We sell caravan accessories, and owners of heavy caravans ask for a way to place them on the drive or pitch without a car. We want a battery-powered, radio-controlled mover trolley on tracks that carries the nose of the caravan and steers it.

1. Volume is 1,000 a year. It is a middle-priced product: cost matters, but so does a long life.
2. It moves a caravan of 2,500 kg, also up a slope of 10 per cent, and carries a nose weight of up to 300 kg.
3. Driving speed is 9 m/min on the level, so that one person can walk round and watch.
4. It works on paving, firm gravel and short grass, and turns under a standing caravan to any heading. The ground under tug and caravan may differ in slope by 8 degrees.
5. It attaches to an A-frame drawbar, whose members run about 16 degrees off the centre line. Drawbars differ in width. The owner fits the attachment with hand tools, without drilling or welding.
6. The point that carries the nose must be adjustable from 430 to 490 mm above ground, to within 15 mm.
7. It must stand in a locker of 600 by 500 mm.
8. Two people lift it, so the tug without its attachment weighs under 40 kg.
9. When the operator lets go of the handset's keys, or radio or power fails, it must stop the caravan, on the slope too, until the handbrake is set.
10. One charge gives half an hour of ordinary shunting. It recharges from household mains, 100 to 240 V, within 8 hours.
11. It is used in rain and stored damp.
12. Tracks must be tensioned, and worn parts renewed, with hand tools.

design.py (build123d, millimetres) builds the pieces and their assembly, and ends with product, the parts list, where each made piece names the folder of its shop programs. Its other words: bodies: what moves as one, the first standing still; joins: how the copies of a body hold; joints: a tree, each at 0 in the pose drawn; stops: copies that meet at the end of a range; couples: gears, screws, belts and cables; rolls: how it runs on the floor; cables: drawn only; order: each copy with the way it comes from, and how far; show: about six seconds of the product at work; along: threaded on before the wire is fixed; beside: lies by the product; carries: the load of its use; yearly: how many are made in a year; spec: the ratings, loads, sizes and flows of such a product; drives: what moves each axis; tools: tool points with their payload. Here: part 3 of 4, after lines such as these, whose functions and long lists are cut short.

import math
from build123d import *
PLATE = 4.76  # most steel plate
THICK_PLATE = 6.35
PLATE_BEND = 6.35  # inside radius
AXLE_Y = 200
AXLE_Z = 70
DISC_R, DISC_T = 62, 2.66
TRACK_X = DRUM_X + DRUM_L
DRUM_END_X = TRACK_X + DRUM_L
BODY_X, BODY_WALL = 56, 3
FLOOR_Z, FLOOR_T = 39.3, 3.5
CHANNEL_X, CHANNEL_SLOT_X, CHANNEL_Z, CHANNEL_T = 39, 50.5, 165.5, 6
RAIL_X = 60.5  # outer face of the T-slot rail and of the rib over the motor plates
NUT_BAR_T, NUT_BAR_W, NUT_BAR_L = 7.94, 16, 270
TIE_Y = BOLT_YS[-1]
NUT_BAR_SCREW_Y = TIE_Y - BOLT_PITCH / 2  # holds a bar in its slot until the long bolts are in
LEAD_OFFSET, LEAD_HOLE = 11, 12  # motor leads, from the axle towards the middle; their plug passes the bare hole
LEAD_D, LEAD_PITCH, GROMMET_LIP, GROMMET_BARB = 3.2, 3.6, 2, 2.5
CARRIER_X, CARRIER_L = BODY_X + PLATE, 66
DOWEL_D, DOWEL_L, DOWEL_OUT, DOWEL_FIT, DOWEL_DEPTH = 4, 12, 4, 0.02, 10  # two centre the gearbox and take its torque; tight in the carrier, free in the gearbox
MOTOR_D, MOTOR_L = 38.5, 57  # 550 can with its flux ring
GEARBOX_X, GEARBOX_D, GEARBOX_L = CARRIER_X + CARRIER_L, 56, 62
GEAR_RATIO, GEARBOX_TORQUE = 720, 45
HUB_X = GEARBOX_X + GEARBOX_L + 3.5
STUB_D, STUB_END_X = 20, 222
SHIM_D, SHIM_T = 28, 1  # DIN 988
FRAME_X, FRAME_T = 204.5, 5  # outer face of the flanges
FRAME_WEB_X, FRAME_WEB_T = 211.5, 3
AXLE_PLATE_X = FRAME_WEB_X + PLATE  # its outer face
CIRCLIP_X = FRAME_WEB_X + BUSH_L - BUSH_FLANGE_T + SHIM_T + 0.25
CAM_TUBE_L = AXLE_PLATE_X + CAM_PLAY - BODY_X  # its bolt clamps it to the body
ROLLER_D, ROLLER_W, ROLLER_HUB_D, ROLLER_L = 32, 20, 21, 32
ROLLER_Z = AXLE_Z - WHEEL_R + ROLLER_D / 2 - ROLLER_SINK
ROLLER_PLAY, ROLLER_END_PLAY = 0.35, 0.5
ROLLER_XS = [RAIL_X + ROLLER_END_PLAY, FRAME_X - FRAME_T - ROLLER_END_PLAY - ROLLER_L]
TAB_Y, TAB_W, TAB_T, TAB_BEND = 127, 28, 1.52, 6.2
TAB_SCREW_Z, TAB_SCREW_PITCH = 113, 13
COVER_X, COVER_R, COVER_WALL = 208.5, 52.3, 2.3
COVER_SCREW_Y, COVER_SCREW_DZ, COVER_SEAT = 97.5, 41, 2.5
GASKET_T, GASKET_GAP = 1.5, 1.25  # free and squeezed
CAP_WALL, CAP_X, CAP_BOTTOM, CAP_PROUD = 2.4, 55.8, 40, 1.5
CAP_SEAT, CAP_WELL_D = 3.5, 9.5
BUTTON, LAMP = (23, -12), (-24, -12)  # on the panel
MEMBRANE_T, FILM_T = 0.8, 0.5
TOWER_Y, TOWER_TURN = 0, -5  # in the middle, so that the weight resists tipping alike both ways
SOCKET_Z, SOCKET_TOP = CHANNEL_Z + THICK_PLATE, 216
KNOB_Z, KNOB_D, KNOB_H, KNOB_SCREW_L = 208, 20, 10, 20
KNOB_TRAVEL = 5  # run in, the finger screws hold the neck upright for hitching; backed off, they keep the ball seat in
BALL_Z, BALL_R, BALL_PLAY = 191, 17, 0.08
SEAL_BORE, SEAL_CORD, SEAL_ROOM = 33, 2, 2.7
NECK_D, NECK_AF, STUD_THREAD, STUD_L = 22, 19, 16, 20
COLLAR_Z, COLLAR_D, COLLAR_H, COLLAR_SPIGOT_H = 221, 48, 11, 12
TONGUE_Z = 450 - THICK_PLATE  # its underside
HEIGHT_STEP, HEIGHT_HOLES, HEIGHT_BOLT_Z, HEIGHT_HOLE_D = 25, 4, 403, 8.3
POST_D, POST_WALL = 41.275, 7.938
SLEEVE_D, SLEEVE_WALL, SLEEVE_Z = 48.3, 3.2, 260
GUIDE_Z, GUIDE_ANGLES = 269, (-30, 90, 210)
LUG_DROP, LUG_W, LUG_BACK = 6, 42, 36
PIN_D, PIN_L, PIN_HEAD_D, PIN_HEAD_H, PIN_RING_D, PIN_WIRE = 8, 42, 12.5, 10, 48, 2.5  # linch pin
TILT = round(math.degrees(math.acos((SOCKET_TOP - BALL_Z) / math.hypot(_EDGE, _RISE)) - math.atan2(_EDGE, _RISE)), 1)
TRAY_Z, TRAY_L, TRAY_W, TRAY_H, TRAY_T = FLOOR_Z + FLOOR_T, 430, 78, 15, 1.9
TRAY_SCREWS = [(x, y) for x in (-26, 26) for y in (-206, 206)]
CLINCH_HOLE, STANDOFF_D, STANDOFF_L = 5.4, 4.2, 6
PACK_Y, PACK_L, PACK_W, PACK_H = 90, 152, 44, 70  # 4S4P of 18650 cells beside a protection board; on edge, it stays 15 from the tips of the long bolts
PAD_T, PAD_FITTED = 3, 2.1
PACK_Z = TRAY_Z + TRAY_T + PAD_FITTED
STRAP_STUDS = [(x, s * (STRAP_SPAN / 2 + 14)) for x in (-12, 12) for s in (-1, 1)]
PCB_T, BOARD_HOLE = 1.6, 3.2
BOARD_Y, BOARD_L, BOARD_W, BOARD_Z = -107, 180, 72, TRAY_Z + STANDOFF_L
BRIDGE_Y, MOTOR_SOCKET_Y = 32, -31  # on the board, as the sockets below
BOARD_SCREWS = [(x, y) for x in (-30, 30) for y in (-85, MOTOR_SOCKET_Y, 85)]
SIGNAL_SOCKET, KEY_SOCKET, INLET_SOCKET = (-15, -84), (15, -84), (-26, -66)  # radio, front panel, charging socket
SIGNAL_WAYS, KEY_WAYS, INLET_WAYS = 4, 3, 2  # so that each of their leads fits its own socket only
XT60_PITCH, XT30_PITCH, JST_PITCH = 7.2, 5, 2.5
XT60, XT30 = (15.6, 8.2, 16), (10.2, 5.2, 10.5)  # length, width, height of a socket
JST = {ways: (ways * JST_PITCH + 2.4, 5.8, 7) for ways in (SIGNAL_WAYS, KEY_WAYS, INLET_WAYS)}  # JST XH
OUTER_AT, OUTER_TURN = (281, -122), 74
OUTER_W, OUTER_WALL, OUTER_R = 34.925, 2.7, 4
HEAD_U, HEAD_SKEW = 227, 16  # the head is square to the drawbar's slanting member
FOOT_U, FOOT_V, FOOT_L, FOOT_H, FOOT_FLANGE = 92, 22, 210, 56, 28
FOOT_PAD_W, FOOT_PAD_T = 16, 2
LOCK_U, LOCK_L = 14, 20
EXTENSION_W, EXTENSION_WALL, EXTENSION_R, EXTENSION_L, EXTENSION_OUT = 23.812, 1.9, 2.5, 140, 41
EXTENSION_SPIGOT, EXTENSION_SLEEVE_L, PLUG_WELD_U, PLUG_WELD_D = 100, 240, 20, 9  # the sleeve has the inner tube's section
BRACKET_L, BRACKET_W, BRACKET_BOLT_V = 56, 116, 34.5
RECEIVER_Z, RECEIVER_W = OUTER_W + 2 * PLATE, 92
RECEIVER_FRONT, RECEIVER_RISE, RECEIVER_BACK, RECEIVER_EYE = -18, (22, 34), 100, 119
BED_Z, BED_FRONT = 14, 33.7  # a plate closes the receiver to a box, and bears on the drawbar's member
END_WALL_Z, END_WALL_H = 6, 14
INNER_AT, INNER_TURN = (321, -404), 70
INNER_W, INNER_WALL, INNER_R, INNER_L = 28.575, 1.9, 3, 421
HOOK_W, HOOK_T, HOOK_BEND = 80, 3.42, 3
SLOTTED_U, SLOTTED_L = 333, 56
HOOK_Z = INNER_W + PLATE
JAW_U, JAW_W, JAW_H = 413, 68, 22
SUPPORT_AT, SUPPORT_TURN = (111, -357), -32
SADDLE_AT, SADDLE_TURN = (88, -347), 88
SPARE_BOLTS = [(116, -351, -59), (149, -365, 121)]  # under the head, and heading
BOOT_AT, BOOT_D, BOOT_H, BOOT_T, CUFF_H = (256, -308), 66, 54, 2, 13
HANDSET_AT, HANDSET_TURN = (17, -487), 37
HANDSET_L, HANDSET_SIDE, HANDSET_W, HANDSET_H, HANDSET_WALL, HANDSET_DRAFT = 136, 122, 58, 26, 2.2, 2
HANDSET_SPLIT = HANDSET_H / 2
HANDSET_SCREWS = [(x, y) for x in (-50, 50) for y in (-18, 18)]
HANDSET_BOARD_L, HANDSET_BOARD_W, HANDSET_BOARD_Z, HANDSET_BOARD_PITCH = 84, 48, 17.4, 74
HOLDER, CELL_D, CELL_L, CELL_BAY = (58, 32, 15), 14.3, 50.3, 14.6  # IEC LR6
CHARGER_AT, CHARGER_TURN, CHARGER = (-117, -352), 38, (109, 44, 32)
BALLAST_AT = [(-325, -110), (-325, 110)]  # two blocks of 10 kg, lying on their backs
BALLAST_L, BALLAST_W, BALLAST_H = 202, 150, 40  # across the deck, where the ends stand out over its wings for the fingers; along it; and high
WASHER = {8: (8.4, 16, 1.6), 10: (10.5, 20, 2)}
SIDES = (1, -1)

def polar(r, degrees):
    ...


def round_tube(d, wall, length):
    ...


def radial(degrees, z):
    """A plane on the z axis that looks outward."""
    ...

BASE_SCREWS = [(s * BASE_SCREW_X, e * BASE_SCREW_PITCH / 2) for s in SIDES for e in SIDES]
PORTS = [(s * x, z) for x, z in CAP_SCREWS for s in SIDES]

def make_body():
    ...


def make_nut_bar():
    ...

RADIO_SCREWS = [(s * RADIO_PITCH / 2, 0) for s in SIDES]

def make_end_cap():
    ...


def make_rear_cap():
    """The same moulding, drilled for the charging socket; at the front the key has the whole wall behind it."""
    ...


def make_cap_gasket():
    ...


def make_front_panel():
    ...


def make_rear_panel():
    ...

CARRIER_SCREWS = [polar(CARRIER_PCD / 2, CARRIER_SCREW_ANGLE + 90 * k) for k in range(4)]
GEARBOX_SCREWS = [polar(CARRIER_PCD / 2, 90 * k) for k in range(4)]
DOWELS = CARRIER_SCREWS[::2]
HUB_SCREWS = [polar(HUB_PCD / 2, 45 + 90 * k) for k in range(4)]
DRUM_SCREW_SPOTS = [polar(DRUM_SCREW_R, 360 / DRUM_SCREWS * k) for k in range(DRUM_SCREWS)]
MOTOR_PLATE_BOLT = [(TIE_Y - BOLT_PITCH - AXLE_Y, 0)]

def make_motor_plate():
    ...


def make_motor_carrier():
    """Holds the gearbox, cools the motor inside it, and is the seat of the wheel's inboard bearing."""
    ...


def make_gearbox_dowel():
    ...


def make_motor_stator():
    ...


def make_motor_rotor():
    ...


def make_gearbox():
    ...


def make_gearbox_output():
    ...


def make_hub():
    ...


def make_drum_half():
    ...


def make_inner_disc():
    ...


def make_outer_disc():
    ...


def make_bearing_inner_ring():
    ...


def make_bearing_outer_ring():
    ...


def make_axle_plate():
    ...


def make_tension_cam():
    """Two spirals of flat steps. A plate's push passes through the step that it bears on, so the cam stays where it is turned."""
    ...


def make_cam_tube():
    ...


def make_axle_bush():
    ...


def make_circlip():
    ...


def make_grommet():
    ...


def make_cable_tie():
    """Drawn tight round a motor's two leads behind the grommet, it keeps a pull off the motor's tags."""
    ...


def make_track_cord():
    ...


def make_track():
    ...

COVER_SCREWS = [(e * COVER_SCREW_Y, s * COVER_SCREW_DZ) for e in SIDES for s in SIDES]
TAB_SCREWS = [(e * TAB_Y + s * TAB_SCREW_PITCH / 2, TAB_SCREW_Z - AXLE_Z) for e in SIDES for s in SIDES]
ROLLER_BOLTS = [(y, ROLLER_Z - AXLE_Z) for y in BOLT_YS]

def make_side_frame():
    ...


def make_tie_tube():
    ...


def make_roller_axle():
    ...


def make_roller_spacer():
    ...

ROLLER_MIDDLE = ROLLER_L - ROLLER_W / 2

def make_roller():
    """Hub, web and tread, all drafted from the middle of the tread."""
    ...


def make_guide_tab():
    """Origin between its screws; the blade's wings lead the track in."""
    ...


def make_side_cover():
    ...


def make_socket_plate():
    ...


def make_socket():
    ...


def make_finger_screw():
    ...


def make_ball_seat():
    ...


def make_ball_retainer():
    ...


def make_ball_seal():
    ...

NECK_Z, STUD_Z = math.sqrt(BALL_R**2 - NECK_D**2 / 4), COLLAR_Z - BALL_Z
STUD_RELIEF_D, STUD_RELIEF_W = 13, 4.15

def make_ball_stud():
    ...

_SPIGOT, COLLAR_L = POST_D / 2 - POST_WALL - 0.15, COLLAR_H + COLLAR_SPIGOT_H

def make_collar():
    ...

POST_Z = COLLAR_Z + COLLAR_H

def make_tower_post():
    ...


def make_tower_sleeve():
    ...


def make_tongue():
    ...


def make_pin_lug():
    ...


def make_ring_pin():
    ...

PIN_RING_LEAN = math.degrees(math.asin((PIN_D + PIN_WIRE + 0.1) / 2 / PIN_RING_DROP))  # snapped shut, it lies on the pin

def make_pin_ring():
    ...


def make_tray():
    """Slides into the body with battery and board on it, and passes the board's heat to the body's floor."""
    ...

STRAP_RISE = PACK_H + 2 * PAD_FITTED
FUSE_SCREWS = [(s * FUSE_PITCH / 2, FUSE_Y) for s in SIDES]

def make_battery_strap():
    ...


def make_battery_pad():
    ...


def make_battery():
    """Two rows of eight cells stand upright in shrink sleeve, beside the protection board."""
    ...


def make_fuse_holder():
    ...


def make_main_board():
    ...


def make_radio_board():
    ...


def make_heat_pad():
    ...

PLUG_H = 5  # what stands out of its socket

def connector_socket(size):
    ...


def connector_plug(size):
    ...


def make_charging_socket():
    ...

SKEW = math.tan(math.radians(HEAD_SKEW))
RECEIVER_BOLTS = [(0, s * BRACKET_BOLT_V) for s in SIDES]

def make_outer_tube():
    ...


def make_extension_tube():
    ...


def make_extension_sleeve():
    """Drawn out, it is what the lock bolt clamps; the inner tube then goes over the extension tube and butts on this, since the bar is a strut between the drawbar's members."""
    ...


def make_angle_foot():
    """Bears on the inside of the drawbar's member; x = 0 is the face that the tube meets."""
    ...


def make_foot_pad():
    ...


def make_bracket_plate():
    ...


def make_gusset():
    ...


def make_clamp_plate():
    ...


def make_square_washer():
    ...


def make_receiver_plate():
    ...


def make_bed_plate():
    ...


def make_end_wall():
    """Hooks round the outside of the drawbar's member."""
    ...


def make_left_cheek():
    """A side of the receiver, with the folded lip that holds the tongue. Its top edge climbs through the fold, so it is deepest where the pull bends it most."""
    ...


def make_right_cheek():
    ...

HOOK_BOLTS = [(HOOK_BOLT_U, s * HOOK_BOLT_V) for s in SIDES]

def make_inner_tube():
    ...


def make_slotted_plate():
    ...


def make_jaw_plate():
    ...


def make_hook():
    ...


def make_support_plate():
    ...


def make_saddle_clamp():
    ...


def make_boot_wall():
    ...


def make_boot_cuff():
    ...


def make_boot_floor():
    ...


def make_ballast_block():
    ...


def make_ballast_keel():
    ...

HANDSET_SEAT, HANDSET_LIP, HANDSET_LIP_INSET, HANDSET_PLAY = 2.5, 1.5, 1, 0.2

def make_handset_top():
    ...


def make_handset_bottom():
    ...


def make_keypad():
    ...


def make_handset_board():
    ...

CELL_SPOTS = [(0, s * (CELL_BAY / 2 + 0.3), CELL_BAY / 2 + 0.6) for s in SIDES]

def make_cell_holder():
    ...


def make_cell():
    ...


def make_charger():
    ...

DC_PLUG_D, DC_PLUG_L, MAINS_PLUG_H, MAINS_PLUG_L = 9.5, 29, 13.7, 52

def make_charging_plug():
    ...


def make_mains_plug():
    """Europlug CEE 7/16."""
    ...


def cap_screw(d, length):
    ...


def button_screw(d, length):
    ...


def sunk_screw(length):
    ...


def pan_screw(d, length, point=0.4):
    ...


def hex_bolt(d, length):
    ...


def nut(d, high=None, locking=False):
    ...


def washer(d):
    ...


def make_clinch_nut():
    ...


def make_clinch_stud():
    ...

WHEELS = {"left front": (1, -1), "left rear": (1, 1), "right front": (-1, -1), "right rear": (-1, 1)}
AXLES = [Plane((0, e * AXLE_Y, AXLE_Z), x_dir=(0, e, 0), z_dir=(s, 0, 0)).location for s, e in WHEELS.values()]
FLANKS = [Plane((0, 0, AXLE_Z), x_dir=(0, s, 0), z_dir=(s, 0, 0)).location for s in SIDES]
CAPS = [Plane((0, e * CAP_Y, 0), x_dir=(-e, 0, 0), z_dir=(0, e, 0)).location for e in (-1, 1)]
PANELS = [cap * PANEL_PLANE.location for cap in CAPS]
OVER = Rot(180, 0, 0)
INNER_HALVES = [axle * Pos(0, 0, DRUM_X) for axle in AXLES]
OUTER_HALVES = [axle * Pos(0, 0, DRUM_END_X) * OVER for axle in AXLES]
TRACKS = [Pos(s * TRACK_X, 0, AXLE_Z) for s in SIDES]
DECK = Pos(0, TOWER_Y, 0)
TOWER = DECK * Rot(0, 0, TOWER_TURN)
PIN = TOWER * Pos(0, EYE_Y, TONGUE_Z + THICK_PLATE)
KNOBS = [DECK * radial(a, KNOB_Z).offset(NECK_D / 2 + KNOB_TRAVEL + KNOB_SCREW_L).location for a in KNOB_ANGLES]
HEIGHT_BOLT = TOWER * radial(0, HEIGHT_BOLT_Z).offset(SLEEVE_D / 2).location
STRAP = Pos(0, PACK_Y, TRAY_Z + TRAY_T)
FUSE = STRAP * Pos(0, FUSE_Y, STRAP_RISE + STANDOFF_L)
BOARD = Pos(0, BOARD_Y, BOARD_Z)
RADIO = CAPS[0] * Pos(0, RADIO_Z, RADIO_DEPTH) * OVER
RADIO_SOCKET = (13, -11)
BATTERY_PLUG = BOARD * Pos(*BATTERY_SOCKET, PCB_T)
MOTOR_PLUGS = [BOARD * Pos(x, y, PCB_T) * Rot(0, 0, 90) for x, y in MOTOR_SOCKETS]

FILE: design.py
SIGNAL_PLUGS = [BOARD * Pos(*SIGNAL_SOCKET, PCB_T), RADIO * Pos(*RADIO_SOCKET, PCB_T)]
KEY_PLUG, INLET_PLUG = BOARD * Pos(*KEY_SOCKET, PCB_T), BOARD * Pos(*INLET_SOCKET, PCB_T)
JACK = PANELS[1] * Pos(*BUTTON, FILM_T)
OUTER = Pos(*OUTER_AT, 0) * Rot(0, 0, OUTER_TURN)
HEAD = OUTER * Pos(HEAD_U, 0, 0) * Rot(0, 0, -HEAD_SKEW)
INNER = Pos(*INNER_AT, 0) * Rot(0, 0, INNER_TURN)
HANDSET = Pos(*HANDSET_AT, 0) * Rot(0, 0, HANDSET_TURN)
HANDSET_TOP = HANDSET * Pos(0, 0, HANDSET_SPLIT)
CELL_HOLDER = HANDSET * Pos(0, 0, HANDSET_BOARD_Z) * OVER
CHARGER_PLACE = Pos(*CHARGER_AT, 0) * Rot(0, 0, CHARGER_TURN)
DC_PLUG = Pos(-102, -450, DC_PLUG_D / 2) * Rot(0, 0, 62) * Rot(0, 90, 0)
MAINS_PLUG = Pos(-44, -424, MAINS_PLUG_H / 2) * Rot(0, 0, 184) * Rot(90, 0, 0)
SPARES = [Pos(x, y, THICK_PLATE + WASHER[10][1] / 2) * Rot(0, 0, turn) * Rot(0, -90, 0) for x, y, turn in SPARE_BOLTS]
SPARE_NUT = -23  # along each spare bolt
BALLAST = [Pos(x, y, 0) * Rot(0, 0, 90) for x, y in BALLAST_AT]
EXTENSION_V, SLEEVE_V = (OUTER_W / 2 - OUTER_WALL - v for v in (INNER_WALL + EXTENSION_W / 2, INNER_W / 2))  # the lock bolt presses them against the far wall
GUSSET_U, GUSSET_V = BRACKET_L / 2 - 1 - PLATE / 2, OUTER_W / 2 / math.cos(math.radians(HEAD_SKEW)) + PLATE / 2 * SKEW
GUSSETS = [HEAD * Plane((e * GUSSET_U, e * GUSSET_U * SKEW + s * GUSSET_V, OUTER_W), x_dir=(0, s, 0), z_dir=(s, 0, 0)).location for e in SIDES for s in SIDES]
WASHER_T = WASHER[8][2]
TIE_SPOT, LEAD_SPOT = [(TIE_Y - AXLE_Y, 0)], [(-LEAD_OFFSET, 0)]


def at(places, spots, z, turn=Pos()):
    """Each spot at height z, in each of the places."""
    return [place * Pos(*spot, z) * turn for place in places for spot in spots]


def along(places, z, turn=Pos()):
    return at(places, [(0, 0)], z, turn)


def copies(piece, places):
    return [place * piece for place in places]


if __name__ == "__main__":
    nut_bar, washer_8, bolt_8x20 = make_nut_bar(), washer(8), hex_bolt(8, 20)
    assembly = Compound(children=[
        make_body(),  # Body-1
        *copies(nut_bar, along(FLANKS, BODY_X - BODY_WALL - NUT_BAR_T) + at(FLANKS, [ROLLER_BOLTS[2]], RAIL_X - BODY_WALL - NUT_BAR_T)),  # Nut bar
        *copies(hex_bolt(8, 12), at(FLANKS, [(NUT_BAR_SCREW_Y, 0)], BODY_X) + at(FLANKS, [(NUT_BAR_SCREW_Y, ROLLER_Z - AXLE_Z)], RAIL_X)),  # Nut bar screw
        *copies(make_grommet(), at(AXLES, LEAD_SPOT, BODY_X - BODY_WALL, OVER)),  # Grommet
        *copies(make_cable_tie(), at(AXLES, LEAD_SPOT, BODY_X - BODY_WALL - GROMMET_LIP)),  # Cable tie
        *copies(make_cap_gasket(), along(CAPS, -GASKET_GAP)),  # Cap gasket
        CAPS[0] * make_end_cap(),  # End cap-1
        CAPS[1] * make_rear_cap(),  # Rear cap-1
        *copies(cap_screw(4, 16), at(CAPS, PORTS, CAP_SEAT)),  # Cap screw
        PANELS[0] * make_front_panel(),  # Front panel-1
        PANELS[1] * make_rear_panel(),  # Rear panel-1
        JACK * make_charging_socket(),  # Charging socket-1
        JACK * Pos(0, 0, -FILM_T - CAP_WALL) * OVER * nut(8, 4),  # Socket nut-1

        *copies(make_motor_plate(), along(AXLES, BODY_X)),  # Motor plate
        *copies(cap_screw(8, 20), at(AXLES, MOTOR_PLATE_BOLT, CARRIER_X + WASHER_T)),  # Motor plate bolt
        *copies(washer_8, at(AXLES, MOTOR_PLATE_BOLT, CARRIER_X)),  # Motor plate washer
        *copies(make_motor_carrier(), along(AXLES, CARRIER_X)),  # Motor carrier
        *copies(sunk_screw(16), at(AXLES, CARRIER_SCREWS, BODY_X, OVER)),  # Carrier screw
        *copies(make_gearbox_dowel(), at(AXLES, DOWELS, GEARBOX_X + DOWEL_OUT - DOWEL_L)),  # Gearbox dowel
        *copies(make_motor_stator(), along(AXLES, GEARBOX_X)),  # Motor stator
        *copies(make_motor_rotor(), along(AXLES, GEARBOX_X)),  # Motor rotor
        *copies(make_gearbox(), along(AXLES, GEARBOX_X)),  # Gearbox
        *copies(make_gearbox_output(), along(AXLES, GEARBOX_X)),  # Gearbox output
        *copies(cap_screw(4, 70), at(AXLES, GEARBOX_SCREWS, GEARBOX_X + GEARBOX_L)),  # Gearbox screw
        *copies(make_bearing_inner_ring(), INNER_HALVES),  # Bearing inner ring
        *copies(make_bearing_outer_ring(), INNER_HALVES),  # Bearing outer ring
        *copies(make_drum_half(), INNER_HALVES + OUTER_HALVES),  # Drum half
        *copies(make_inner_disc(), INNER_HALVES),  # Inner disc
        *copies(make_outer_disc(), OUTER_HALVES),  # Outer disc
        *copies(pan_screw(3.5, 16, 2.3), at(INNER_HALVES + OUTER_HALVES, DRUM_SCREW_SPOTS, -DISC_T, OVER)),  # Disc screw
        *copies(make_hub(), along(AXLES, HUB_X)),  # Hub
        *copies(button_screw(6, 10), at(AXLES, HUB_SCREWS, DRUM_END_X + DISC_T)),  # Hub screw
        *copies(make_track(), TRACKS),  # Track
        *copies(make_track_cord(), TRACKS),  # Track cord

        *copies(make_roller_axle(), at(FLANKS, ROLLER_BOLTS, RAIL_X)),  # Roller axle
        *copies(make_roller(), [place for x in ROLLER_XS for place in at(FLANKS, ROLLER_BOLTS, x)]),  # Roller
        *copies(make_roller_spacer(), at(FLANKS, ROLLER_BOLTS, ROLLER_XS[0] + ROLLER_L + ROLLER_END_PLAY)),  # Roller spacer
        *copies(hex_bolt(8, 160), at(FLANKS, ROLLER_BOLTS, FRAME_X + WASHER_T)),  # Roller bolt
        *copies(washer_8, at(FLANKS, ROLLER_BOLTS, FRAME_X)),  # Roller washer
        *copies(make_tie_tube(), at(AXLES, TIE_SPOT, CARRIER_X)),  # Tie tube
        *copies(make_cam_tube(), along(FLANKS, BODY_X, Rot(0, -90, 0))),  # Cam tube
        *copies(make_tension_cam(), along(FLANKS, BODY_X) + along(FLANKS, FRAME_WEB_X)),  # Tension cam
        *copies(make_side_frame(), along(FLANKS, FRAME_X)),  # Side frame
        *copies(make_axle_plate(), along(AXLES, FRAME_WEB_X)),  # Axle plate
        *copies(make_axle_bush(), along(AXLES, FRAME_WEB_X)),  # Axle bush
        *copies(round_tube(SHIM_D, (SHIM_D - STUB_D) / 2, SHIM_T), along(AXLES, CIRCLIP_X - SHIM_T)),  # Shim ring
        *copies(make_circlip(), along(AXLES, CIRCLIP_X)),  # Circlip
        *copies(washer_8, at(AXLES, TIE_SPOT, AXLE_PLATE_X) + along(FLANKS, BODY_X + CAM_TUBE_L)),  # Tie washer
        *copies(hex_bolt(8, 180), at(AXLES, TIE_SPOT, AXLE_PLATE_X + WASHER_T) + along(FLANKS, BODY_X + CAM_TUBE_L + WASHER_T)),  # Tie bolt
        *copies(make_guide_tab(), at(FLANKS, [(e * TAB_Y, TAB_SCREW_Z - AXLE_Z) for e in SIDES], FRAME_X)),  # Guide tab
        *copies(cap_screw(4, 8), at(FLANKS, TAB_SCREWS, FRAME_X + TAB_T)),  # Tab screw
        *copies(make_side_cover(), along(FLANKS, COVER_X)),  # Side cover
        *copies(cap_screw(4, 12), at(FLANKS, COVER_SCREWS, COVER_X + COVER_SEAT)),  # Cover screw

        DECK * Pos(0, 0, CHANNEL_Z) * make_socket_plate(),  # Socket plate-1
        DECK * Pos(0, 0, SOCKET_Z) * make_socket(),  # Socket-1
        *copies(cap_screw(4, 12), at([DECK], BASE_SCREWS, SOCKET_Z)),  # Deck screw
        *copies(make_finger_screw(), KNOBS),  # Finger screw
        TOWER * Pos(0, 0, BALL_Z) * make_ball_seat(),  # Ball seat-1
        TOWER * Pos(0, 0, BALL_Z) * make_ball_retainer(),  # Ball retainer-1
        TOWER * Pos(0, 0, BALL_Z) * make_ball_seal(),  # Ball seal-1
        TOWER * Pos(0, 0, BALL_Z) * make_ball_stud(),  # Ball stud-1
        TOWER * Pos(0, 0, COLLAR_Z) * make_collar(),  # Collar-1
        TOWER * Pos(0, 0, POST_Z) * make_tower_post(),  # Tower post-1
        TOWER * Pos(0, 0, SLEEVE_Z) * make_tower_sleeve(),  # Tower sleeve-1
        TOWER * Pos(0, 0, TONGUE_Z) * make_tongue(),  # Tongue-1
        TOWER * Pos(0, 0, TONGUE_Z - LUG_DROP - PLATE) * make_pin_lug(),  # Pin lug-1
        HEIGHT_BOLT * cap_screw(8, 50),  # Height bolt-1
        *copies(button_screw(5, 6), [TOWER * radial(a, GUIDE_Z).offset(POST_D / 2 + 6).location for a in GUIDE_ANGLES]),  # Guide screw
        PIN * make_ring_pin(),  # Ring pin-1
        PIN * Pos(0, 0, PIN_HEAD_H / 2) * Rot(PIN_RING_LEAN, 0, 0) * make_pin_ring(),  # Pin ring-1

        Pos(0, 0, TRAY_Z) * make_tray(),  # Tray-1
        *copies(make_clinch_nut(), at([Pos()], TRAY_SCREWS, TRAY_Z + TRAY_T)),  # Clinch nut
        *copies(button_screw(4, 8), at([Pos()], TRAY_SCREWS, FLOOR_Z, OVER)),  # Tray screw
        *copies(make_clinch_stud(), at([STRAP], STRAP_STUDS, -TRAY_T)),  # Clinch stud
        *copies(round_tube(STANDOFF_D, 0.6, STANDOFF_L), at([BOARD], BOARD_SCREWS, -STANDOFF_L) + at([STRAP], FUSE_SCREWS, STRAP_RISE)),  # Standoff
        *copies(make_battery_pad(), along([STRAP], 0) + along([STRAP], STRAP_RISE - PAD_T)),  # Battery pad
        Pos(0, PACK_Y, PACK_Z) * make_battery(),  # Battery-1
        STRAP * make_battery_strap(),  # Battery strap-1
        *copies(nut(4, locking=True), at([STRAP], STRAP_STUDS, TRAY_T)),  # Strap nut
        FUSE * make_fuse_holder(),  # Fuse holder-1
        Pos(0, BOARD_Y + BRIDGE_Y, TRAY_Z + TRAY_T) * make_heat_pad(),  # Heat pad-1
        BOARD * make_main_board(),  # Main board-1
        *copies(pan_screw(3, 6), at([BOARD], BOARD_SCREWS, PCB_T) + at([STRAP], FUSE_SCREWS, STRAP_RISE + STANDOFF_L + PCB_T)),  # Board screw
        BATTERY_PLUG * connector_socket(XT60),  # Battery socket-1
        BATTERY_PLUG * connector_plug(XT60),  # Battery plug-1

        *copies(connector_socket(XT30), MOTOR_PLUGS),  # Motor socket
        *copies(connector_plug(XT30), MOTOR_PLUGS),  # Motor plug
        *copies(connector_socket(JST[SIGNAL_WAYS]), SIGNAL_PLUGS),  # Signal socket
        *copies(connector_plug(JST[SIGNAL_WAYS]), SIGNAL_PLUGS),  # Signal plug
        KEY_PLUG * connector_socket(JST[KEY_WAYS]),  # Panel signal socket-1
        KEY_PLUG * connector_plug(JST[KEY_WAYS]),  # Panel signal plug-1
        INLET_PLUG * connector_socket(JST[INLET_WAYS]),  # Charge lead socket-1
        INLET_PLUG * connector_plug(JST[INLET_WAYS]),  # Charge lead plug-1
        RADIO * make_radio_board(),  # Radio board-1
        *copies(pan_screw(2.9, 9.5, 1.6), at([RADIO], RADIO_SCREWS, PCB_T)),  # Radio screw

        OUTER * Pos(0, 0, OUTER_W / 2) * make_outer_tube(),  # Outer tube-1
        OUTER * Pos(-EXTENSION_OUT, EXTENSION_V, OUTER_W / 2 - EXTENSION_V) * make_extension_tube(),  # Extension tube-1
        OUTER * Pos(EXTENSION_SPIGOT - EXTENSION_OUT, SLEEVE_V, OUTER_W / 2 - SLEEVE_V) * make_extension_sleeve(),  # Extension sleeve-1
        OUTER * Pos(LOCK_U, -OUTER_W / 2, OUTER_W / 2) * Rot(90, 0, 0) * nut(8),  # Weld nut-1
        OUTER * Pos(LOCK_U, EXTENSION_V - EXTENSION_W / 2 - LOCK_L, OUTER_W / 2) * Rot(90, 0, 0) * bolt_8x20,  # Lock bolt-1
        HEAD * Pos(FOOT_U, FOOT_V, 0) * make_angle_foot(),  # Angle foot-1
        HEAD * Pos(FOOT_U - PLATE_BEND - FOOT_PAD_W / 2, FOOT_V, FOOT_H) * make_foot_pad(),  # Foot pad-1
        HEAD * Pos(0, 0, OUTER_W) * make_bracket_plate(),  # Bracket plate-1
        *copies(make_gusset(), GUSSETS),  # Gusset
        HEAD * Pos(0, 0, OUTER_W + PLATE) * make_clamp_plate(),  # Clamp plate-1
        HEAD * Pos(0, 0, RECEIVER_Z) * make_receiver_plate(),  # Receiver plate-1
        HEAD * Pos(0, 0, RECEIVER_Z) * make_left_cheek(),  # Left cheek-1
        HEAD * Pos(0, 0, RECEIVER_Z) * make_right_cheek(),  # Right cheek-1
        HEAD * Pos(BED_FRONT, 0, RECEIVER_Z + BED_Z) * make_bed_plate(),  # Bed plate-1
        HEAD * Pos(RECEIVER_BACK, 0, RECEIVER_Z + END_WALL_Z) * Plane.YZ.location * make_end_wall(),  # End wall-1
        *copies(make_square_washer(), at([HEAD], RECEIVER_BOLTS, RECEIVER_Z + PLATE) + at([HEAD], RECEIVER_BOLTS, OUTER_W - PLATE)),  # Square washer
        *copies(hex_bolt(10, 40), at([HEAD], RECEIVER_BOLTS, RECEIVER_Z + 2 * PLATE)),  # Receiver bolt
        *copies(nut(10, locking=True), at([HEAD], RECEIVER_BOLTS, OUTER_W - PLATE, OVER)),  # Receiver nut

        INNER * Pos(0, 0, INNER_W / 2) * make_inner_tube(),  # Inner tube-1
        INNER * Pos(SLOTTED_U, 0, INNER_W) * make_slotted_plate(),  # Slotted plate-1
        INNER * Pos(JAW_U, 0, INNER_W) * Plane.YZ.location * make_jaw_plate(),  # Jaw plate-1
        INNER * Pos(0, 0, HOOK_Z) * make_hook(),  # Hook-1
        *copies(bolt_8x20, at([INNER], HOOK_BOLTS, INNER_W, OVER)),  # Hook bolt
        *copies(washer_8, at([INNER], HOOK_BOLTS, HOOK_Z + HOOK_T)),  # Hook washer
        *copies(nut(8, locking=True), at([INNER], HOOK_BOLTS, HOOK_Z + HOOK_T + WASHER_T)),  # Hook nut

        Pos(*SUPPORT_AT, 0) * Rot(0, 0, SUPPORT_TURN) * make_support_plate(),  # Support plate-1
        Pos(*SADDLE_AT, THICK_PLATE) * Rot(0, 0, SADDLE_TURN) * make_saddle_clamp(),  # Saddle clamp-1
        *copies(hex_bolt(10, 35), SPARES),  # Saddle bolt
        *copies(washer(10), along(SPARES, 0, OVER) + along(SPARES, SPARE_NUT)),  # Saddle washer
        *copies(nut(10, locking=True), along(SPARES, SPARE_NUT, OVER)),  # Saddle nut
        Pos(*BOOT_AT, 0) * make_boot_wall(),  # Boot wall-1
        Pos(*BOOT_AT, 0) * make_boot_floor(),  # Boot floor-1
        Pos(*BOOT_AT, BOOT_H - CUFF_H) * make_boot_cuff(),  # Boot cuff-1
        *copies(make_ballast_block(), BALLAST),  # Ballast block
        *copies(make_ballast_keel(), along(BALLAST, BALLAST_H)),  # Ballast keel

        HANDSET_TOP * make_handset_top(),  # Handset top-1
        HANDSET_TOP * OVER * make_handset_bottom(),  # Handset bottom-1
        HANDSET * Pos(0, 0, HANDSET_H - MEMBRANE_T) * make_keypad(),  # Keypad-1
        HANDSET * Pos(0, 0, HANDSET_BOARD_Z) * make_handset_board(),  # Handset board-1
        CELL_HOLDER * make_cell_holder(),  # Cell holder-1
        *copies(make_cell(), [CELL_HOLDER * Pos(*spot) * Rot(0, s * 90, 0) * Pos(0, 0, -CELL_L / 2) for spot, s in zip(CELL_SPOTS, SIDES)]),  # Cell
        *copies(pan_screw(2.9, 9.5, 1.6), at([HANDSET_TOP], HANDSET_SCREWS, -HANDSET_SEAT, OVER)),  # Handset screw
        CHARGER_PLACE * make_charger(),  # Charger-1
        DC_PLUG * make_charging_plug(),  # Charging plug-1
        MAINS_PLUG * make_mains_plug(),  # Mains plug-1
    ])


# ================================================================ the product
def made(material, finish, *names, **more):
    return {name: {"folder": name.lower().replace(" ", "_"), "material": material, "finish": finish, **more} for name in names}


def bought(what, *names, **more):
    return {name: {"bought": what, **more} for name in names}


def each(piece, count, start=1):
    return [f"{piece}-{k}" for k in range(start, start + count)]


def share(piece, count, k):
    """The copies that belong to the k-th wheel, side or cap."""
    return each(piece, count, (k - 1) * count + 1)


def spot(place, x=0.0, y=0.0, z=0.0):
    return [round(v, 2) for v in (place * Pos(x, y, z)).position]


def way(place, x=0.0, y=0.0, z=1.0):
    return [round(v, 4) for v in (place * Pos(x, y, z)).position - place.position]


def put(names, towards=None, travel=30):
    step = {"put": [names] if isinstance(names, str) else names}
    return {**step, "from": list(towards), "travel": travel} if towards else step


def fed(names, *moves):
    return {**put(names), "path": [list(move) for move in moves]}


def group(name, steps, towards, travel):
    return [{"group": name, "steps": steps}, put("@" + name, towards, travel)]


def thread(male, d, pitch, start, end):
    return {"male": male, "d": d, "pitch": pitch, "from": list(start), "to": list(end)}


def lead(d, colour, *through):
    return {"d": d, "finish": f"{colour} rubber", "through": [["frame", list(point), list(heading)] for point, heading in through]}


ABOVE, BELOW, FRONT, REAR = (0, 0, 1), (0, 0, -1), (0, -1, 0), (0, 1, 0)
ZINC, STEEL = "zinc steel", "mild steel S235"
GEARMOTOR = f"planetary gearbox motor, brushed 550 can, 14.4 V 140 W 18500 rpm, 4 stages {GEAR_RATIO}:1, {GEARBOX_TORQUE} N m in short-time duty"
WHEEL_BEARING = "sealed ball bearing 6812-2RS, 60 x 78 x 10"
LINCH_PIN = "linch pin 8 x 42 with its spring ring"
CHARGER_UNIT = "lithium-ion charger 100-240 V to 16.8 V 2 A, double insulated, with its cords"

PIECES = {
    **made("aluminium 6063-T6", "anodised aluminium", "Body", "Side frame"),
    **made("aluminium 6063-T6", "aluminium", "Roller spacer"),
    **made("aluminium 5052-H32", "aluminium", "Tray", "Battery strap"),
    **made(STEEL, ZINC, "Nut bar", "Motor plate", "Motor carrier", "Inner disc", "Outer disc", "Tie tube", "Roller axle", "Socket plate", "Socket", "Tower post",
           "Pin lug", "Outer tube", "Extension tube", "Extension sleeve", "Cam tube", "Angle foot", "Gusset", "Clamp plate", "Square washer", "Inner tube", "Slotted plate",
           "Jaw plate", "Hook", "Support plate", "Saddle clamp", "Ballast block", "Ballast keel"),
    **made("structural steel S355", ZINC, "Axle plate", "Tension cam", "Tower sleeve", "Tongue", "Bracket plate", "Bed plate", "End wall"),
    **made("structural steel S355", ZINC, "Receiver plate", "Left cheek", "Right cheek"),  # its cold-forming kind S355MC, which bends round its own thickness
    **made(STEEL, ZINC, "Collar", threads=[thread(False, STUD_THREAD, 2, (0, 0, 0), (0, 0, COLLAR_L))]),
    **made("alloy steel 42CrMo4", ZINC, "Ball stud", threads=[thread(True, STUD_THREAD, 2, (0, 0, STUD_Z + STUD_RELIEF_W), (0, 0, STUD_Z + STUD_L))]),
    **made("steel C45", "blackened steel", "Hub"),
    **made("steel C45", ZINC, "Ball seat"),
    **made("phosphor bronze", "bronze", "Ball retainer"),
    **made("stainless spring steel 301", "stainless steel", "Guide tab"),
    **made("PC-ABS", "black plastic", "End cap", "Rear cap", "Side cover"),
    **made("ABS", "#2b2f33 plastic", "Handset top", set=True),
    **made("ABS", "#2b2f33 plastic", "Handset bottom"),
    **made("PA6-GF30", "white plastic", "Drum half", set=True),
    **made("acetal (POM)", "grey plastic", "Roller"),
    **made("PC", "#c4c6c8 plastic", "Rear panel"),
    **made("rubber NR", "black rubber", "Track"),
    **made("rubber EPDM", "black rubber", "Cap gasket", "Foot pad"),
    **made("foam", "dark grey foam", "Battery pad"),
    **made("fabric", "black fabric", "Boot wall", "Boot floor", "Boot cuff"),
    **made("FR4", "green", "Main board", "Radio board", "Handset board"),
    **bought(GEARMOTOR, "Motor stator", material="steel", finish=ZINC, grams=170),
    **bought(GEARMOTOR, "Motor rotor", material="steel", finish="copper", grams=85),
    **bought(GEARMOTOR, "Gearbox", material="steel", finish="blackened steel", grams=660),
    **bought(GEARMOTOR, "Gearbox output", material="steel", finish="steel", grams=390),
    **bought("endless ply of rubberised polyester cords EP 200, 128 x 1, 200 N/mm", "Track cord", material="polyester fabric", finish="black fabric", grams=175),
    **bought(WHEEL_BEARING, "Bearing inner ring", "Bearing outer ring", material="bearing steel", finish="ground steel", grams=52),
    **bought("flanged plain bush 20 x 23 x 7, flange 30, plastic", "Axle bush", material="PA6-GF30", finish="dark grey plastic", grams=1.7),
    **bought("shim ring DIN 988 20 x 28 x 1", "Shim ring", material="spring steel", finish="steel", grams=2.4),
    **bought("shaft circlip DIN 471 20 x 1.2, groove 19 x 1.3", "Circlip", material="spring steel", finish="blackened steel", grams=1.3, flexible=True),
    **bought("slit push-in cable bush of rubber, bore 8, for a hole of 12 in a wall of 3", "Grommet", material="rubber", finish="black rubber", grams=1),
    **bought("cable tie 2.5 x 100, cut short", "Cable tie", material="PA6", finish="black plastic", grams=0.2, flexible=True),
    **bought("knurled plastic knob 20 with steel stud M8 x 20 and locking patch", "Finger screw", material="PA6", finish="black plastic", grams=13,
             threads=[thread(True, 8, 1.25, (0, 0, 0), (0, 0, -KNOB_SCREW_L))]),
    **bought(f"ORING {SEAL_BORE}x{SEAL_CORD}", "Ball seal", material="rubber NBR"),
    **bought(LINCH_PIN, "Ring pin", material="mild steel", finish="yellow zinc steel", grams=24),
    **bought(LINCH_PIN, "Pin ring", material="spring steel", finish="yellow zinc steel", grams=5.5, flexible=True),  # the ring swings open on the head and snaps shut
    **bought("lithium-ion battery pack 14.4 V 12 Ah, 4S4P 18650 of 3 Ah and 15 A, with protection board and thermistor", "Battery", material="cells in PVC sleeve", finish="blue plastic", grams=900),
    **bought("MIDI fuse holder with fuse 60 A 32 V", "Fuse holder", material="PA6", finish="black plastic", grams=30),
    **bought("thermal gap pad 42 x 44 x 4.5, 3 W/mK", "Heat pad", material="silicone", finish="pink rubber", grams=18),
    **bought("XT60 board socket, 60 A", "Battery socket", material="PA6", finish="yellow plastic", grams=3.5),
    **bought("XT60 cable plug, 60 A", "Battery plug", material="PA6", finish="yellow plastic", grams=3.5),
    **bought("XT30 board socket, 30 A", "Motor socket", material="PA6", finish="yellow plastic", grams=1),
    **bought("XT30 cable plug, 30 A", "Motor plug", material="PA6", finish="yellow plastic", grams=1),
    **bought("JST XH board socket, 4 ways, 3 A", "Signal socket", material="PA6", finish="white plastic", grams=0.4),
    **bought("JST XH cable plug, 4 ways, 3 A", "Signal plug", material="PA6", finish="white plastic", grams=0.4),
    **bought("JST XH board socket, 3 ways, 3 A", "Panel signal socket", material="PA6", finish="white plastic", grams=0.3),
    **bought("JST XH cable plug, 3 ways, 3 A", "Panel signal plug", material="PA6", finish="white plastic", grams=0.3),
    **bought("JST XH board socket, 2 ways, 3 A", "Charge lead socket", material="PA6", finish="white plastic", grams=0.25),
    **bought("JST XH cable plug, 2 ways, 3 A", "Charge lead plug", material="PA6", finish="white plastic", grams=0.25),
    **bought("membrane switch panel with one key and a green LED, self-adhesive, flat tail", "Front panel", material="PET", finish="#c4c6c8 plastic", grams=4),
    **bought("membrane keypad with four keys and a window, self-adhesive, flat tail", "Keypad", material="PET", finish="#46506a plastic", grams=6),
    **bought("battery holder 2 x AA with spring clips and solder pins, 3 V", "Cell holder", material="PP", finish="black plastic", grams=7),
    **bought(CHARGER_UNIT, "Charger", material="PC-ABS", finish="black plastic", grams=220),
    **bought("moulded DC plug 5.5 x 2.1", "Charging plug", material="PVC", finish="black plastic", grams=6),
    **bought("European flat mains plug 2.5 A", "Mains plug", material="PVC", finish="black plastic", grams=14),
    **bought("JACK 5.5x2.1", "Charging socket"),
    **bought("CELL AA", "Cell"),
    **bought("ISO4035 M8x1", "Socket nut"),
    **bought("ISO4017 M8x12", "Nut bar screw"),
    **bought("ISO4017 M8x20", "Lock bolt", "Hook bolt"),
    **bought("ISO4762 M8x20", "Motor plate bolt", finish=ZINC),
    **bought("ISO4017 M8x160", "Roller bolt"),
    **bought("ISO4017 M8x180", "Tie bolt"),
    **bought("ISO4017 M10x35", "Saddle bolt"),
    **bought("ISO4017 M10x40", "Receiver bolt"),
    **bought("ISO4762 M4x8", "Tab screw"),
    **bought("ISO4762 M4x12", "Cover screw", "Deck screw", finish="stainless steel"),
    **bought("ISO4762 M4x16", "Cap screw"),
    **bought("ISO4762 M4x70", "Gearbox screw"),
    **bought("ISO4762 M8x50", "Height bolt", finish="stainless steel"),
    **bought("ISO7380 M4x8", "Tray screw", finish="stainless steel"),
    **bought("ISO7380 M5x6", "Guide screw", finish="stainless steel"),
    **bought("ISO7380 M6x10", "Hub screw"),
    **bought("ISO10642 M5x16", "Carrier screw"),
    **bought("ISO7045 M3x6", "Board screw"),
    **bought("TAPPING 3.5x16", "Disc screw"),
    **bought("ISO2338 4x12", "Gearbox dowel"),
    **bought("TAPPING 2.9x9.5", "Radio screw", "Handset screw"),
    **bought("ISO4032 M8", "Weld nut"),
    **bought("ISO10511 M4", "Strap nut"),
    **bought("ISO7040 M8", "Hook nut"),
    **bought("ISO7040 M10", "Receiver nut", "Saddle nut"),
    **bought("ISO7089 M8", "Motor plate washer", "Roller washer", "Tie washer", "Hook washer"),
    **bought("ISO7089 M10", "Saddle washer"),
    **bought("CLINCH M4", "Clinch nut"),
    **bought("STUD M4x10", "Clinch stud"),
    **bought("STANDOFF M3x6", "Standoff"),
}

# ---------------------------------------------------------------- what moves
BODIES, JOINS, JOINTS, COUPLES, DRIVES = {"frame": ["Body-1"]}, [], [], [], []
for k, (name, axle) in enumerate(zip(WHEELS, AXLES), 1):
    wheel, rotor = f"{name} wheel", f"{name} rotor"
    BODIES[wheel] = [f"{piece}-{k}" for piece in ("Drum half", "Inner disc", "Outer disc", "Hub", "Shim ring", "Circlip", "Bearing outer ring", "Gearbox output")]
    BODIES[wheel] += [f"Drum half-{k + 4}", *share("Disc screw", 4, k), *share("Disc screw", 4, k + 4), *share("Hub screw", 4, k)]
    BODIES[rotor] = [f"Motor rotor-{k}"]
    JOINS += [[f"Drum half-{k}", f"Drum half-{k + 4}", "weld"],  # hot plate
              [f"Bearing outer ring-{k}", f"Drum half-{k}", "press"], *[[dowel, f"Motor carrier-{k}", "press"] for dowel in share("Gearbox dowel", 2, k)],
              [f"Axle bush-{k}", f"Axle plate-{k}", "press"], [f"Circlip-{k}", f"Hub-{k}", "snap"], [f"Grommet-{k}", "Body-1", "snap"]]
    JOINTS += [{"name": body, "type": "hinge", "on": "frame", "moves": body, "at": spot(axle, z=x), "axis": [1, 0, 0]} for body, x in ((wheel, TRACK_X), (rotor, GEARBOX_X))]
    COUPLES += [{"follows": rotor, "drive": wheel, "ratio": GEAR_RATIO, "between": [f"Motor rotor-{k}", f"Gearbox output-{k}"], "unit": True}]
    # There is no friction brake: the motors are shorted whenever they aren't driven, and the caravan is parked on its own handbrake.
    DRIVES += [{"joint": wheel, "by": [f"Motor stator-{k}", f"Motor rotor-{k}"], "rated": 42, "peak": GEARBOX_TORQUE, "speed": 154}]
for k, side in enumerate(("left", "right"), 1):
    COUPLES += [{"follows": f"{side} rear wheel", "drive": f"{side} front wheel", "between": [f"Drum half-{2 * k - 1}", f"Drum half-{2 * k}"], "belt": f"Track-{k}"}]
    JOINS += [[f"Track-{k}", f"Track cord-{k}", "overmould"], [f"Tension cam-{k}", f"Cam tube-{k}", "weld"]]  # on the face that looks away from the body
for k, place in enumerate([place for x in ROLLER_XS for place in at(FLANKS, ROLLER_BOLTS, x + ROLLER_MIDDLE)], 1):
    BODIES[f"roller {k}"] = [f"Roller-{k}"]
    JOINTS += [{"name": f"roller {k}", "type": "hinge", "on": "frame", "moves": f"roller {k}", "at": spot(place), "axis": [1, 0, 0]}]
    side, n = ("left", 1) if place.position.X > 0 else ("right", 2)
    COUPLES += [{"follows": f"roller {k}", "drive": f"{side} front wheel", "between": [f"Roller-{k}", f"Drum half-{2 * n - 1}"], "belt": f"Track-{n}"}]

BODIES.update({"tower": ["Ball stud-1", "Collar-1", "Tower post-1"], "height bolt": ["Height bolt-1"],
               "tower top": ["Tower sleeve-1", "Tongue-1", "Pin lug-1", "Ring pin-1", "Pin ring-1", *each("Guide screw", 3)]})
BOLT_OUT = 360 * 42  # it leaves its thread after eleven turns, and a hand draws it out the rest of the way
KNOB_IN, KNOB_OUT = -360 * KNOB_TRAVEL / 1.25, 360 * 12  # on the neck, and off their threads
FINGER_SCREWS = [f"finger screw {k}" for k in range(1, 5)]
for k, (name, place) in enumerate(zip(FINGER_SCREWS, KNOBS), 1):
    BODIES[name] = [f"Finger screw-{k}"]
    JOINTS += [{"name": name, "type": "screw", "on": "frame", "moves": name, "at": spot(place), "axis": way(place), "pitch": 1.25, "range": [KNOB_IN, KNOB_OUT], "comes_out": True}]
# The tower also lifts out of its socket, the cams shift the wheels before their plates are bolted fast, and the kit's bars telescope; these have no joints
JOINTS += [
    {"name": "tower", "type": "ball", "on": "frame", "moves": "tower", "at": spot(TOWER, z=BALL_Z), "axis": [0, 0, 1],
     "range": {"tilt": [-TILT, TILT], "lean": [-TILT, TILT], "turn": [-180, 180]}, "holds_by": ["Ball seal-1", "Ball stud-1"]},
    {"name": "height bolt", "type": "screw", "on": "tower", "moves": "height bolt", "at": spot(HEIGHT_BOLT), "axis": way(HEIGHT_BOLT), "pitch": 1.25,
     "range": [0, BOLT_OUT], "comes_out": True},
    {"name": "height", "type": "slide", "on": "tower", "moves": "tower top", "at": spot(TOWER, z=HEIGHT_BOLT_Z), "axis": [0, 0, 1],
     "range": [-HEIGHT_STEP, (HEIGHT_HOLES - 2) * HEIGHT_STEP], "after": {"height bolt": BOLT_OUT}, "comes_out": True,
     "holds_by": ["Guide screw-1", "Tower post-1"]},  # these only take up the play: the height bolt carries the load in double shear, and a hand while it is out
]
BOARD_SOCKETS = ["Battery socket-1", *each("Motor socket", 4), "Signal socket-1", "Panel signal socket-1", "Charge lead socket-1"]
JOINS += [
    # MIG welds, made before plating; the one under the tongue is dressed flush where the lips run
    *[[a, b, "weld"] for a, b in (("Socket-1", "Socket plate-1"), ("Collar-1", "Tower post-1"), ("Tongue-1", "Tower sleeve-1"), ("Pin lug-1", "Tower sleeve-1"),
                                  ("Extension tube-1", "Extension sleeve-1"), ("Slotted plate-1", "Inner tube-1"), ("Jaw plate-1", "Inner tube-1"),
                                  ("Bed plate-1", "Receiver plate-1"), ("End wall-1", "Bed plate-1"), ("End wall-1", "Receiver plate-1"))],
    *[[cheek, name, "weld"] for cheek in ("Left cheek-1", "Right cheek-1") for name in ("Receiver plate-1", "Bed plate-1", "End wall-1")],
    *[[name, "Outer tube-1", "weld"] for name in ("Angle foot-1", "Bracket plate-1", "Weld nut-1", *each("Gusset", 4))],
    *[[name, "Bracket plate-1", "weld"] for name in each("Gusset", 4)],
    *[[f"Ballast keel-{k}", f"Ballast block-{k}", "weld"] for k in (1, 2)],
    ["Ball retainer-1", "Ball seat-1", "press"], ["Ring pin-1", "Tongue-1", "rests"],  # it hangs by its head; its ring closes under the lug
    *[[name, "Tray-1", "press"] for name in each("Clinch nut", 4) + each("Clinch stud", 4) + each("Standoff", 6)],
    *[[name, "Battery strap-1", "press"] for name in each("Standoff", 2, 7)],
    *[[name, "Main board-1", "solder"] for name in BOARD_SOCKETS],
    ["Signal socket-2", "Radio board-1", "solder"], ["Cell holder-1", "Handset board-1", "solder"],
    # held by the spring of their contacts
    *[[f"{kind} plug-{k}", f"{kind} socket-{k}", "press"] for kind, count in (("Battery", 1), ("Motor", 4), ("Signal", 2), ("Panel signal", 1), ("Charge lead", 1))
      for k in range(1, count + 1)],
    # self-adhesive
    *[[a, b, "glue"] for a, b in (("Front panel-1", "End cap-1"), ("Rear panel-1", "Rear cap-1"), ("Keypad-1", "Handset top-1"), ("Foot pad-1", "Angle foot-1"),
                                  ("Battery pad-1", "Tray-1"), ("Battery pad-2", "Battery strap-1"), ("Heat pad-1", "Tray-1"))],
    ["Boot floor-1", "Boot wall-1", "sew"], ["Boot cuff-1", "Boot wall-1", "sew"],
    ["Handset top-1", "Handset board-1", "stake"], *[[name, "Cell holder-1", "snap"] for name in each("Cell", 2)],
    # These lie on each other in the kit, and are also drawn tight by their screws, bolts and lock nuts
    ["Handset top-1", "Handset bottom-1", "rests"], ["Clamp plate-1", "Bracket plate-1", "rests"],
    *[[a, b, "rests"] for k in (1, 2) for a, b in (
        (f"Square washer-{k}", "Receiver plate-1"), (f"Receiver bolt-{k}", f"Square washer-{k}"), (f"Square washer-{k + 2}", f"Receiver nut-{k}"),
        (f"Hook washer-{k}", "Hook-1"), (f"Hook nut-{k}", f"Hook washer-{k}"))],
    # The saddle clamp and its bolts lie loose on the support plate, each bolt in its washers.
    *[[name, "Support plate-1", "rests"] for name in ("Saddle clamp-1", *each("Saddle washer", 4))],
    *[[f"Saddle bolt-{k}", f"Saddle washer-{k}", "rests"] for k in (1, 2)],
]

# ---------------------------------------------------------------- order of assembly
# Thread locker goes on the ball stud and on every screw of the drives and side frames, and sealant on those that pass the body's walls.
ORDER = [put("Body-1"), *group("socket", [put("Socket plate-1"), put("Socket-1", ABOVE)], FRONT, 300), put(each("Deck screw", 4), ABOVE), put(each("Nut bar", 4), FRONT, 370)]
for n, s in enumerate(SIDES, 1):
    out, back, pair = (s, 0, 0), (-s, 0, 0), (2 * n - 1, 2 * n)
    ORDER += [put([f"Nut bar screw-{n}", f"Nut bar screw-{n + 2}"], out)]
    for k, e in zip(pair, (-1, 1)):
        ORDER += group(f"drive {k}", [
            put(f"Motor carrier-{k}"), put(share("Gearbox dowel", 2, k), out), put([f"{piece}-{k}" for piece in ("Motor stator", "Motor rotor", "Gearbox", "Gearbox output")], out, 70),
            put(share("Gearbox screw", 4, k), out, 80), put(f"Motor plate-{k}", back), put(share("Carrier screw", 4, k), back)], out, 60)
        # The motor's plug has passed the bare hole; the slit grommet follows from the body's open end.
        ORDER += [put(f"Motor plate washer-{k}", out), put(f"Motor plate bolt-{k}", out), fed(f"Grommet-{k}", (-s * (BODY_WALL + GROMMET_BARB + 0.3), 0, 0), (0, e * 50, 0))]
        ORDER += group(f"drum {k}", [
            put(f"Drum half-{k}"), put(f"Drum half-{k + 4}", out), put([f"Bearing inner ring-{k}", f"Bearing outer ring-{k}"], back),
            put(f"Inner disc-{k}", back), put(share("Disc screw", 4, k), back)], out, 150)
    ORDER += group(f"track {n}", [put(f"Track cord-{n}"), put(f"Track-{n}", out, 150)], out, 150)
    for k in pair:
        ORDER += group(f"hub {k}", [put(f"Hub-{k}"), put(f"Outer disc-{k}", out), put(share("Hub screw", 4, k), out)], out, 30)
        ORDER += [put(share("Disc screw", 4, k + 4), out)]
    # A side is stacked on its own bolts, which stand upright on the bench, and is offered up as one. The bolts are run in loosely; a pin spanner
    # turns the cams until the track is taut, and the tie and motor plate bolts are then drawn tight.
    plates = [step for k in pair for step in group(f"axle plate {k}", [put(f"Axle plate-{k}"), put(f"Axle bush-{k}", back)], out, 30)]
    ORDER += group(f"side {n}", [
        put(f"Side frame-{n}"), *plates, put(f"Tension cam-{n + 2}", out), *group(f"cam {n}", [put(f"Cam tube-{n}"), put(f"Tension cam-{n}", back)], back, 170),
        put([*share("Roller washer", 5, n), *share("Tie washer", 2, n), f"Tie washer-{n + 4}"], out), put([*share("Roller bolt", 5, n), *share("Tie bolt", 2, n), f"Tie bolt-{n + 4}"], out, 190),
        put(share("Tie tube", 2, n) + share("Roller axle", 5, n), back, 180), put(share("Roller", 5, n + 2), back, 170), put(share("Roller spacer", 5, n), back, 140),
        put(share("Roller", 5, n), back, 70)], out, 190)
    ORDER += [put(share("Shim ring", 2, n), out), put(share("Circlip", 2, n), out), put(share("Guide tab", 2, n), out),
              put(share("Tab screw", 4, n), out), put(f"Side cover-{n}", out), put(share("Cover screw", 4, n), out)]
ORDER += [{"put": each("Cable tie", 4), "in_place": "tied"}]
ORDER += group("tray", [
    put("Tray-1"), put(each("Clinch nut", 4), ABOVE), put(each("Clinch stud", 4) + each("Standoff", 6), BELOW), put(["Battery pad-1", "Heat pad-1"], ABOVE), put("Battery-1", ABOVE),
    *group("strap", [put("Battery strap-1"), put(each("Standoff", 2, 7), BELOW, 90), put("Battery pad-2", BELOW, 90), put("Fuse holder-1", ABOVE), put(each("Board screw", 2, 7), ABOVE)], ABOVE, 90),
    put(each("Strap nut", 4), ABOVE),
    *group("board", [put("Main board-1"), put(BOARD_SOCKETS, ABOVE)], ABOVE, 30),
    put(each("Board screw", 6), ABOVE), put("Battery plug-1", ABOVE)], FRONT, 460)
# The leads are long enough to push these plugs home in the open, while the tray still stands 100 out of the front.
ORDER += [fed([*each("Motor plug", 4), "Signal plug-1", "Panel signal plug-1", "Charge lead plug-1"], (0, 0, 25), (0, -100, 0))]
ORDER += [put(each("Tray screw", 4), BELOW), put("Cap gasket-1", FRONT), put("Cap gasket-2", REAR)]
ORDER += group("front cap", [put("End cap-1"), put("Front panel-1", way(PANELS[0])), *group("radio", [put("Radio board-1"), put("Signal socket-2", REAR)], REAR, 40),
                             put(each("Radio screw", 2), REAR), put("Signal plug-2", REAR)], FRONT, 60)
ORDER += group("rear cap", [put("Rear cap-1"), put("Rear panel-1", way(JACK)), put("Charging socket-1", way(JACK)), put("Socket nut-1", way(JACK, z=-1))], REAR, 60)
ORDER += [put(share("Cap screw", 4, 1), FRONT), put(share("Cap screw", 4, 2), REAR)]
ORDER += group("tower", [
    put("Ball seat-1"), put("Ball stud-1", ABOVE, 40), put("Ball seal-1", ABOVE, 60), put("Ball retainer-1", ABOVE, 60),
    *group("post", [put("Collar-1"), put("Tower post-1", ABOVE)], ABOVE, 30),
    *group("sleeve", [put("Tower sleeve-1"), put("Pin lug-1", way(TOWER, y=1, z=0)), put("Tongue-1", ABOVE)], ABOVE, 170),
    put("Height bolt-1", way(HEIGHT_BOLT), 60), *[put(f"Guide screw-{k}", (*polar(1, a + TOWER_TURN), 0)) for k, a in enumerate(GUIDE_ANGLES, 1)]], ABOVE, 60)
ORDER += [put(f"Finger screw-{k}", way(place)) for k, place in enumerate(KNOBS, 1)] + [put(["Ring pin-1", "Pin ring-1"], ABOVE, 50)]
TUG_STEPS = len(ORDER)
ORDER += group("outer bar", [
    put("Outer tube-1"), put("Bracket plate-1", ABOVE), put(each("Gusset", 4), BELOW), put("Angle foot-1", way(HEAD, x=1, z=0), 40), put("Weld nut-1", way(OUTER, y=-1, z=0)),
    put("Foot pad-1", ABOVE), put("Clamp plate-1", ABOVE),
    *group("receiver", [put("Receiver plate-1"), put("Bed plate-1", BELOW), put("Left cheek-1", way(HEAD, y=1, z=0), 40), put("Right cheek-1", way(HEAD, y=-1, z=0), 40),
                        put("End wall-1", way(HEAD, x=1, z=0), 40)], ABOVE, 40),
    put(each("Square washer", 2), ABOVE), put(each("Receiver bolt", 2), ABOVE, 50), put(each("Square washer", 2, 3), BELOW), put(each("Receiver nut", 2), BELOW),
    *group("extension", [put("Extension sleeve-1"), put("Extension tube-1", way(OUTER, x=-1, z=0), 50)], way(OUTER, x=-1, z=0), 310), put("Lock bolt-1", way(OUTER, y=-1, z=0))], ABOVE, 100)
ORDER += group("inner bar", [put("Inner tube-1"), put(["Slotted plate-1", "Jaw plate-1"], ABOVE), put("Hook-1", ABOVE), put(each("Hook bolt", 2), BELOW),
                             put(each("Hook washer", 2), ABOVE), put(each("Hook nut", 2), ABOVE)], ABOVE, 100)
for k in (1, 2):
    ORDER += group(f"ballast {k}", [put(f"Ballast block-{k}"), put(f"Ballast keel-{k}", ABOVE)], ABOVE, 60)
ORDER += [put("Support plate-1", ABOVE)]
for k, place in enumerate(SPARES, 1):
    tip = way(place, z=-1)
    ORDER += group(f"saddle bolt {k}", [put(f"Saddle bolt-{k}"), put(f"Saddle washer-{k}", tip, 40), put(f"Saddle washer-{k + 2}", tip), put(f"Saddle nut-{k}", tip)], ABOVE, 30)
ORDER += [put("Saddle clamp-1", ABOVE, 50), *group("boot", [put("Boot wall-1"), put("Boot floor-1", BELOW), put("Boot cuff-1", ABOVE)], ABOVE, 60)]
ORDER += group("handset", [
    put("Handset top-1"), put("Keypad-1", ABOVE), *group("handset board", [put("Handset board-1"), put("Cell holder-1", BELOW)], BELOW, 30),
    put(each("Cell", 2), BELOW), put("Handset bottom-1", BELOW), put(each("Handset screw", 4), BELOW)], ABOVE, 40)
ORDER += [put(["Charger-1", "Charging plug-1", "Mains plug-1"], ABOVE, 40)]


def copies_in(steps):
    return [name for step in steps for name in (copies_in(step["steps"]) if "steps" in step else step["put"]) if not name.startswith("@")]


KIT = copies_in(ORDER[TUG_STEPS:])  # it lies on the floor round the tug

# ---------------------------------------------------------------- wiring
# 14.4 V, 50 A at full pull and 54 at most: Battery -> Fuse holder (60 A) -> Battery plug -> Main board, 6 mm2. D1 clamps the rail when braking lifts it.
# Left track, 25 A: bridge Q1 to Q4, drivers U1, U2 -> relay K1 -> Motor plugs 1, 2 -> Motor stators 1, 2, 2.5 mm2. Right track: Q5 to Q8, U3, U4, K2 -> plugs and stators 3, 4.
#   Each bridge has a shunt of its own and is limited to 27 A, which is the gearboxes' 45 N m. From the same current the controller reckons the motors' heat, and rests them.
#   With both low sides on, a bridge brakes. A relay that has dropped parts its motors from the bridge and shorts them, with or without power.
# Start and stop key and lamp: Front panel -> Panel signal plug (3 ways). The key toggles the latch U9, which alone feeds the relays' coils and the controller; the controller can only clear it.
# 3.3 V, 50 mA: regulator U5 -> latch; through Q10 -> controller U6, and through Signal plugs 1 and 2 (4 ways) the Radio board.
# 16.8 V, 2 A: Charger -> Charging socket -> Charge lead plug (2 ways) -> fuse and diode on the Main board -> Battery.
# Handset, 3 V: two Cells -> Cell holder -> Handset board; Keypad -> its flat tail -> Handset board. The tug has no encoders.
CABLES = []
for (s, e), axle, plug in zip(WHEELS.values(), AXLES, MOTOR_PLUGS):
    for colour, pole in (("red", 1), ("black", -1)):
        y, z, end = e * (AXLE_Y - LEAD_OFFSET), AXLE_Z + pole * LEAD_PITCH / 2, spot(plug, pole * XT30_PITCH / 2, 0, XT30[2] + PLUG_H)
        start = [((s * (GEARBOX_X - MOTOR_L - 2), y, z), (-s, 0, 0)), ((s * 44, y, z), (-s, 0, 0))]
        if e < 0:
            run = [((s * 34, -174, z + 10), REAR), ((s * 24, -152, z + 18), (-s, 0.8, 0))]
        else:  # with a loop that lets the tray be drawn out
            r, mid = 20 - pole * LEAD_PITCH / 2, AXLE_Z + 44
            loop = [((s * (47 - k), -30 - r * math.sin(k * math.pi / 2), mid - r * math.cos(k * math.pi / 2)), heading) for k, heading in enumerate((FRONT, ABOVE, REAR, BELOW, FRONT))]
            run = [((s * 32, 186, z + 14), (0, -0.5, 1)), ((s * 45, 150, z + 24), FRONT), *loop, ((s * 26, -115, z + 22), FRONT)]
        CABLES += [lead(LEAD_D, colour, *start, *run, (end, BELOW))]
POLE_Z, OVER_STRAP = PACK_Z + 45, spot(FUSE, z=9)[2]
JST_TOP = JST[SIGNAL_WAYS][2] + PLUG_H
JST_PINS = {ways: [JST_PITCH * (k - (ways - 1) / 2) for k in range(ways)] for ways in JST}


def service_loop(x):
    """Slack that lets the front cap be drawn off and laid down, to reach the plugs."""
    return [((x, -185, 128), REAR), ((x, -110, 130), REAR), ((x, -92, 114), BELOW), ((x, -110, 98), FRONT), ((x, -140, 96), FRONT)]
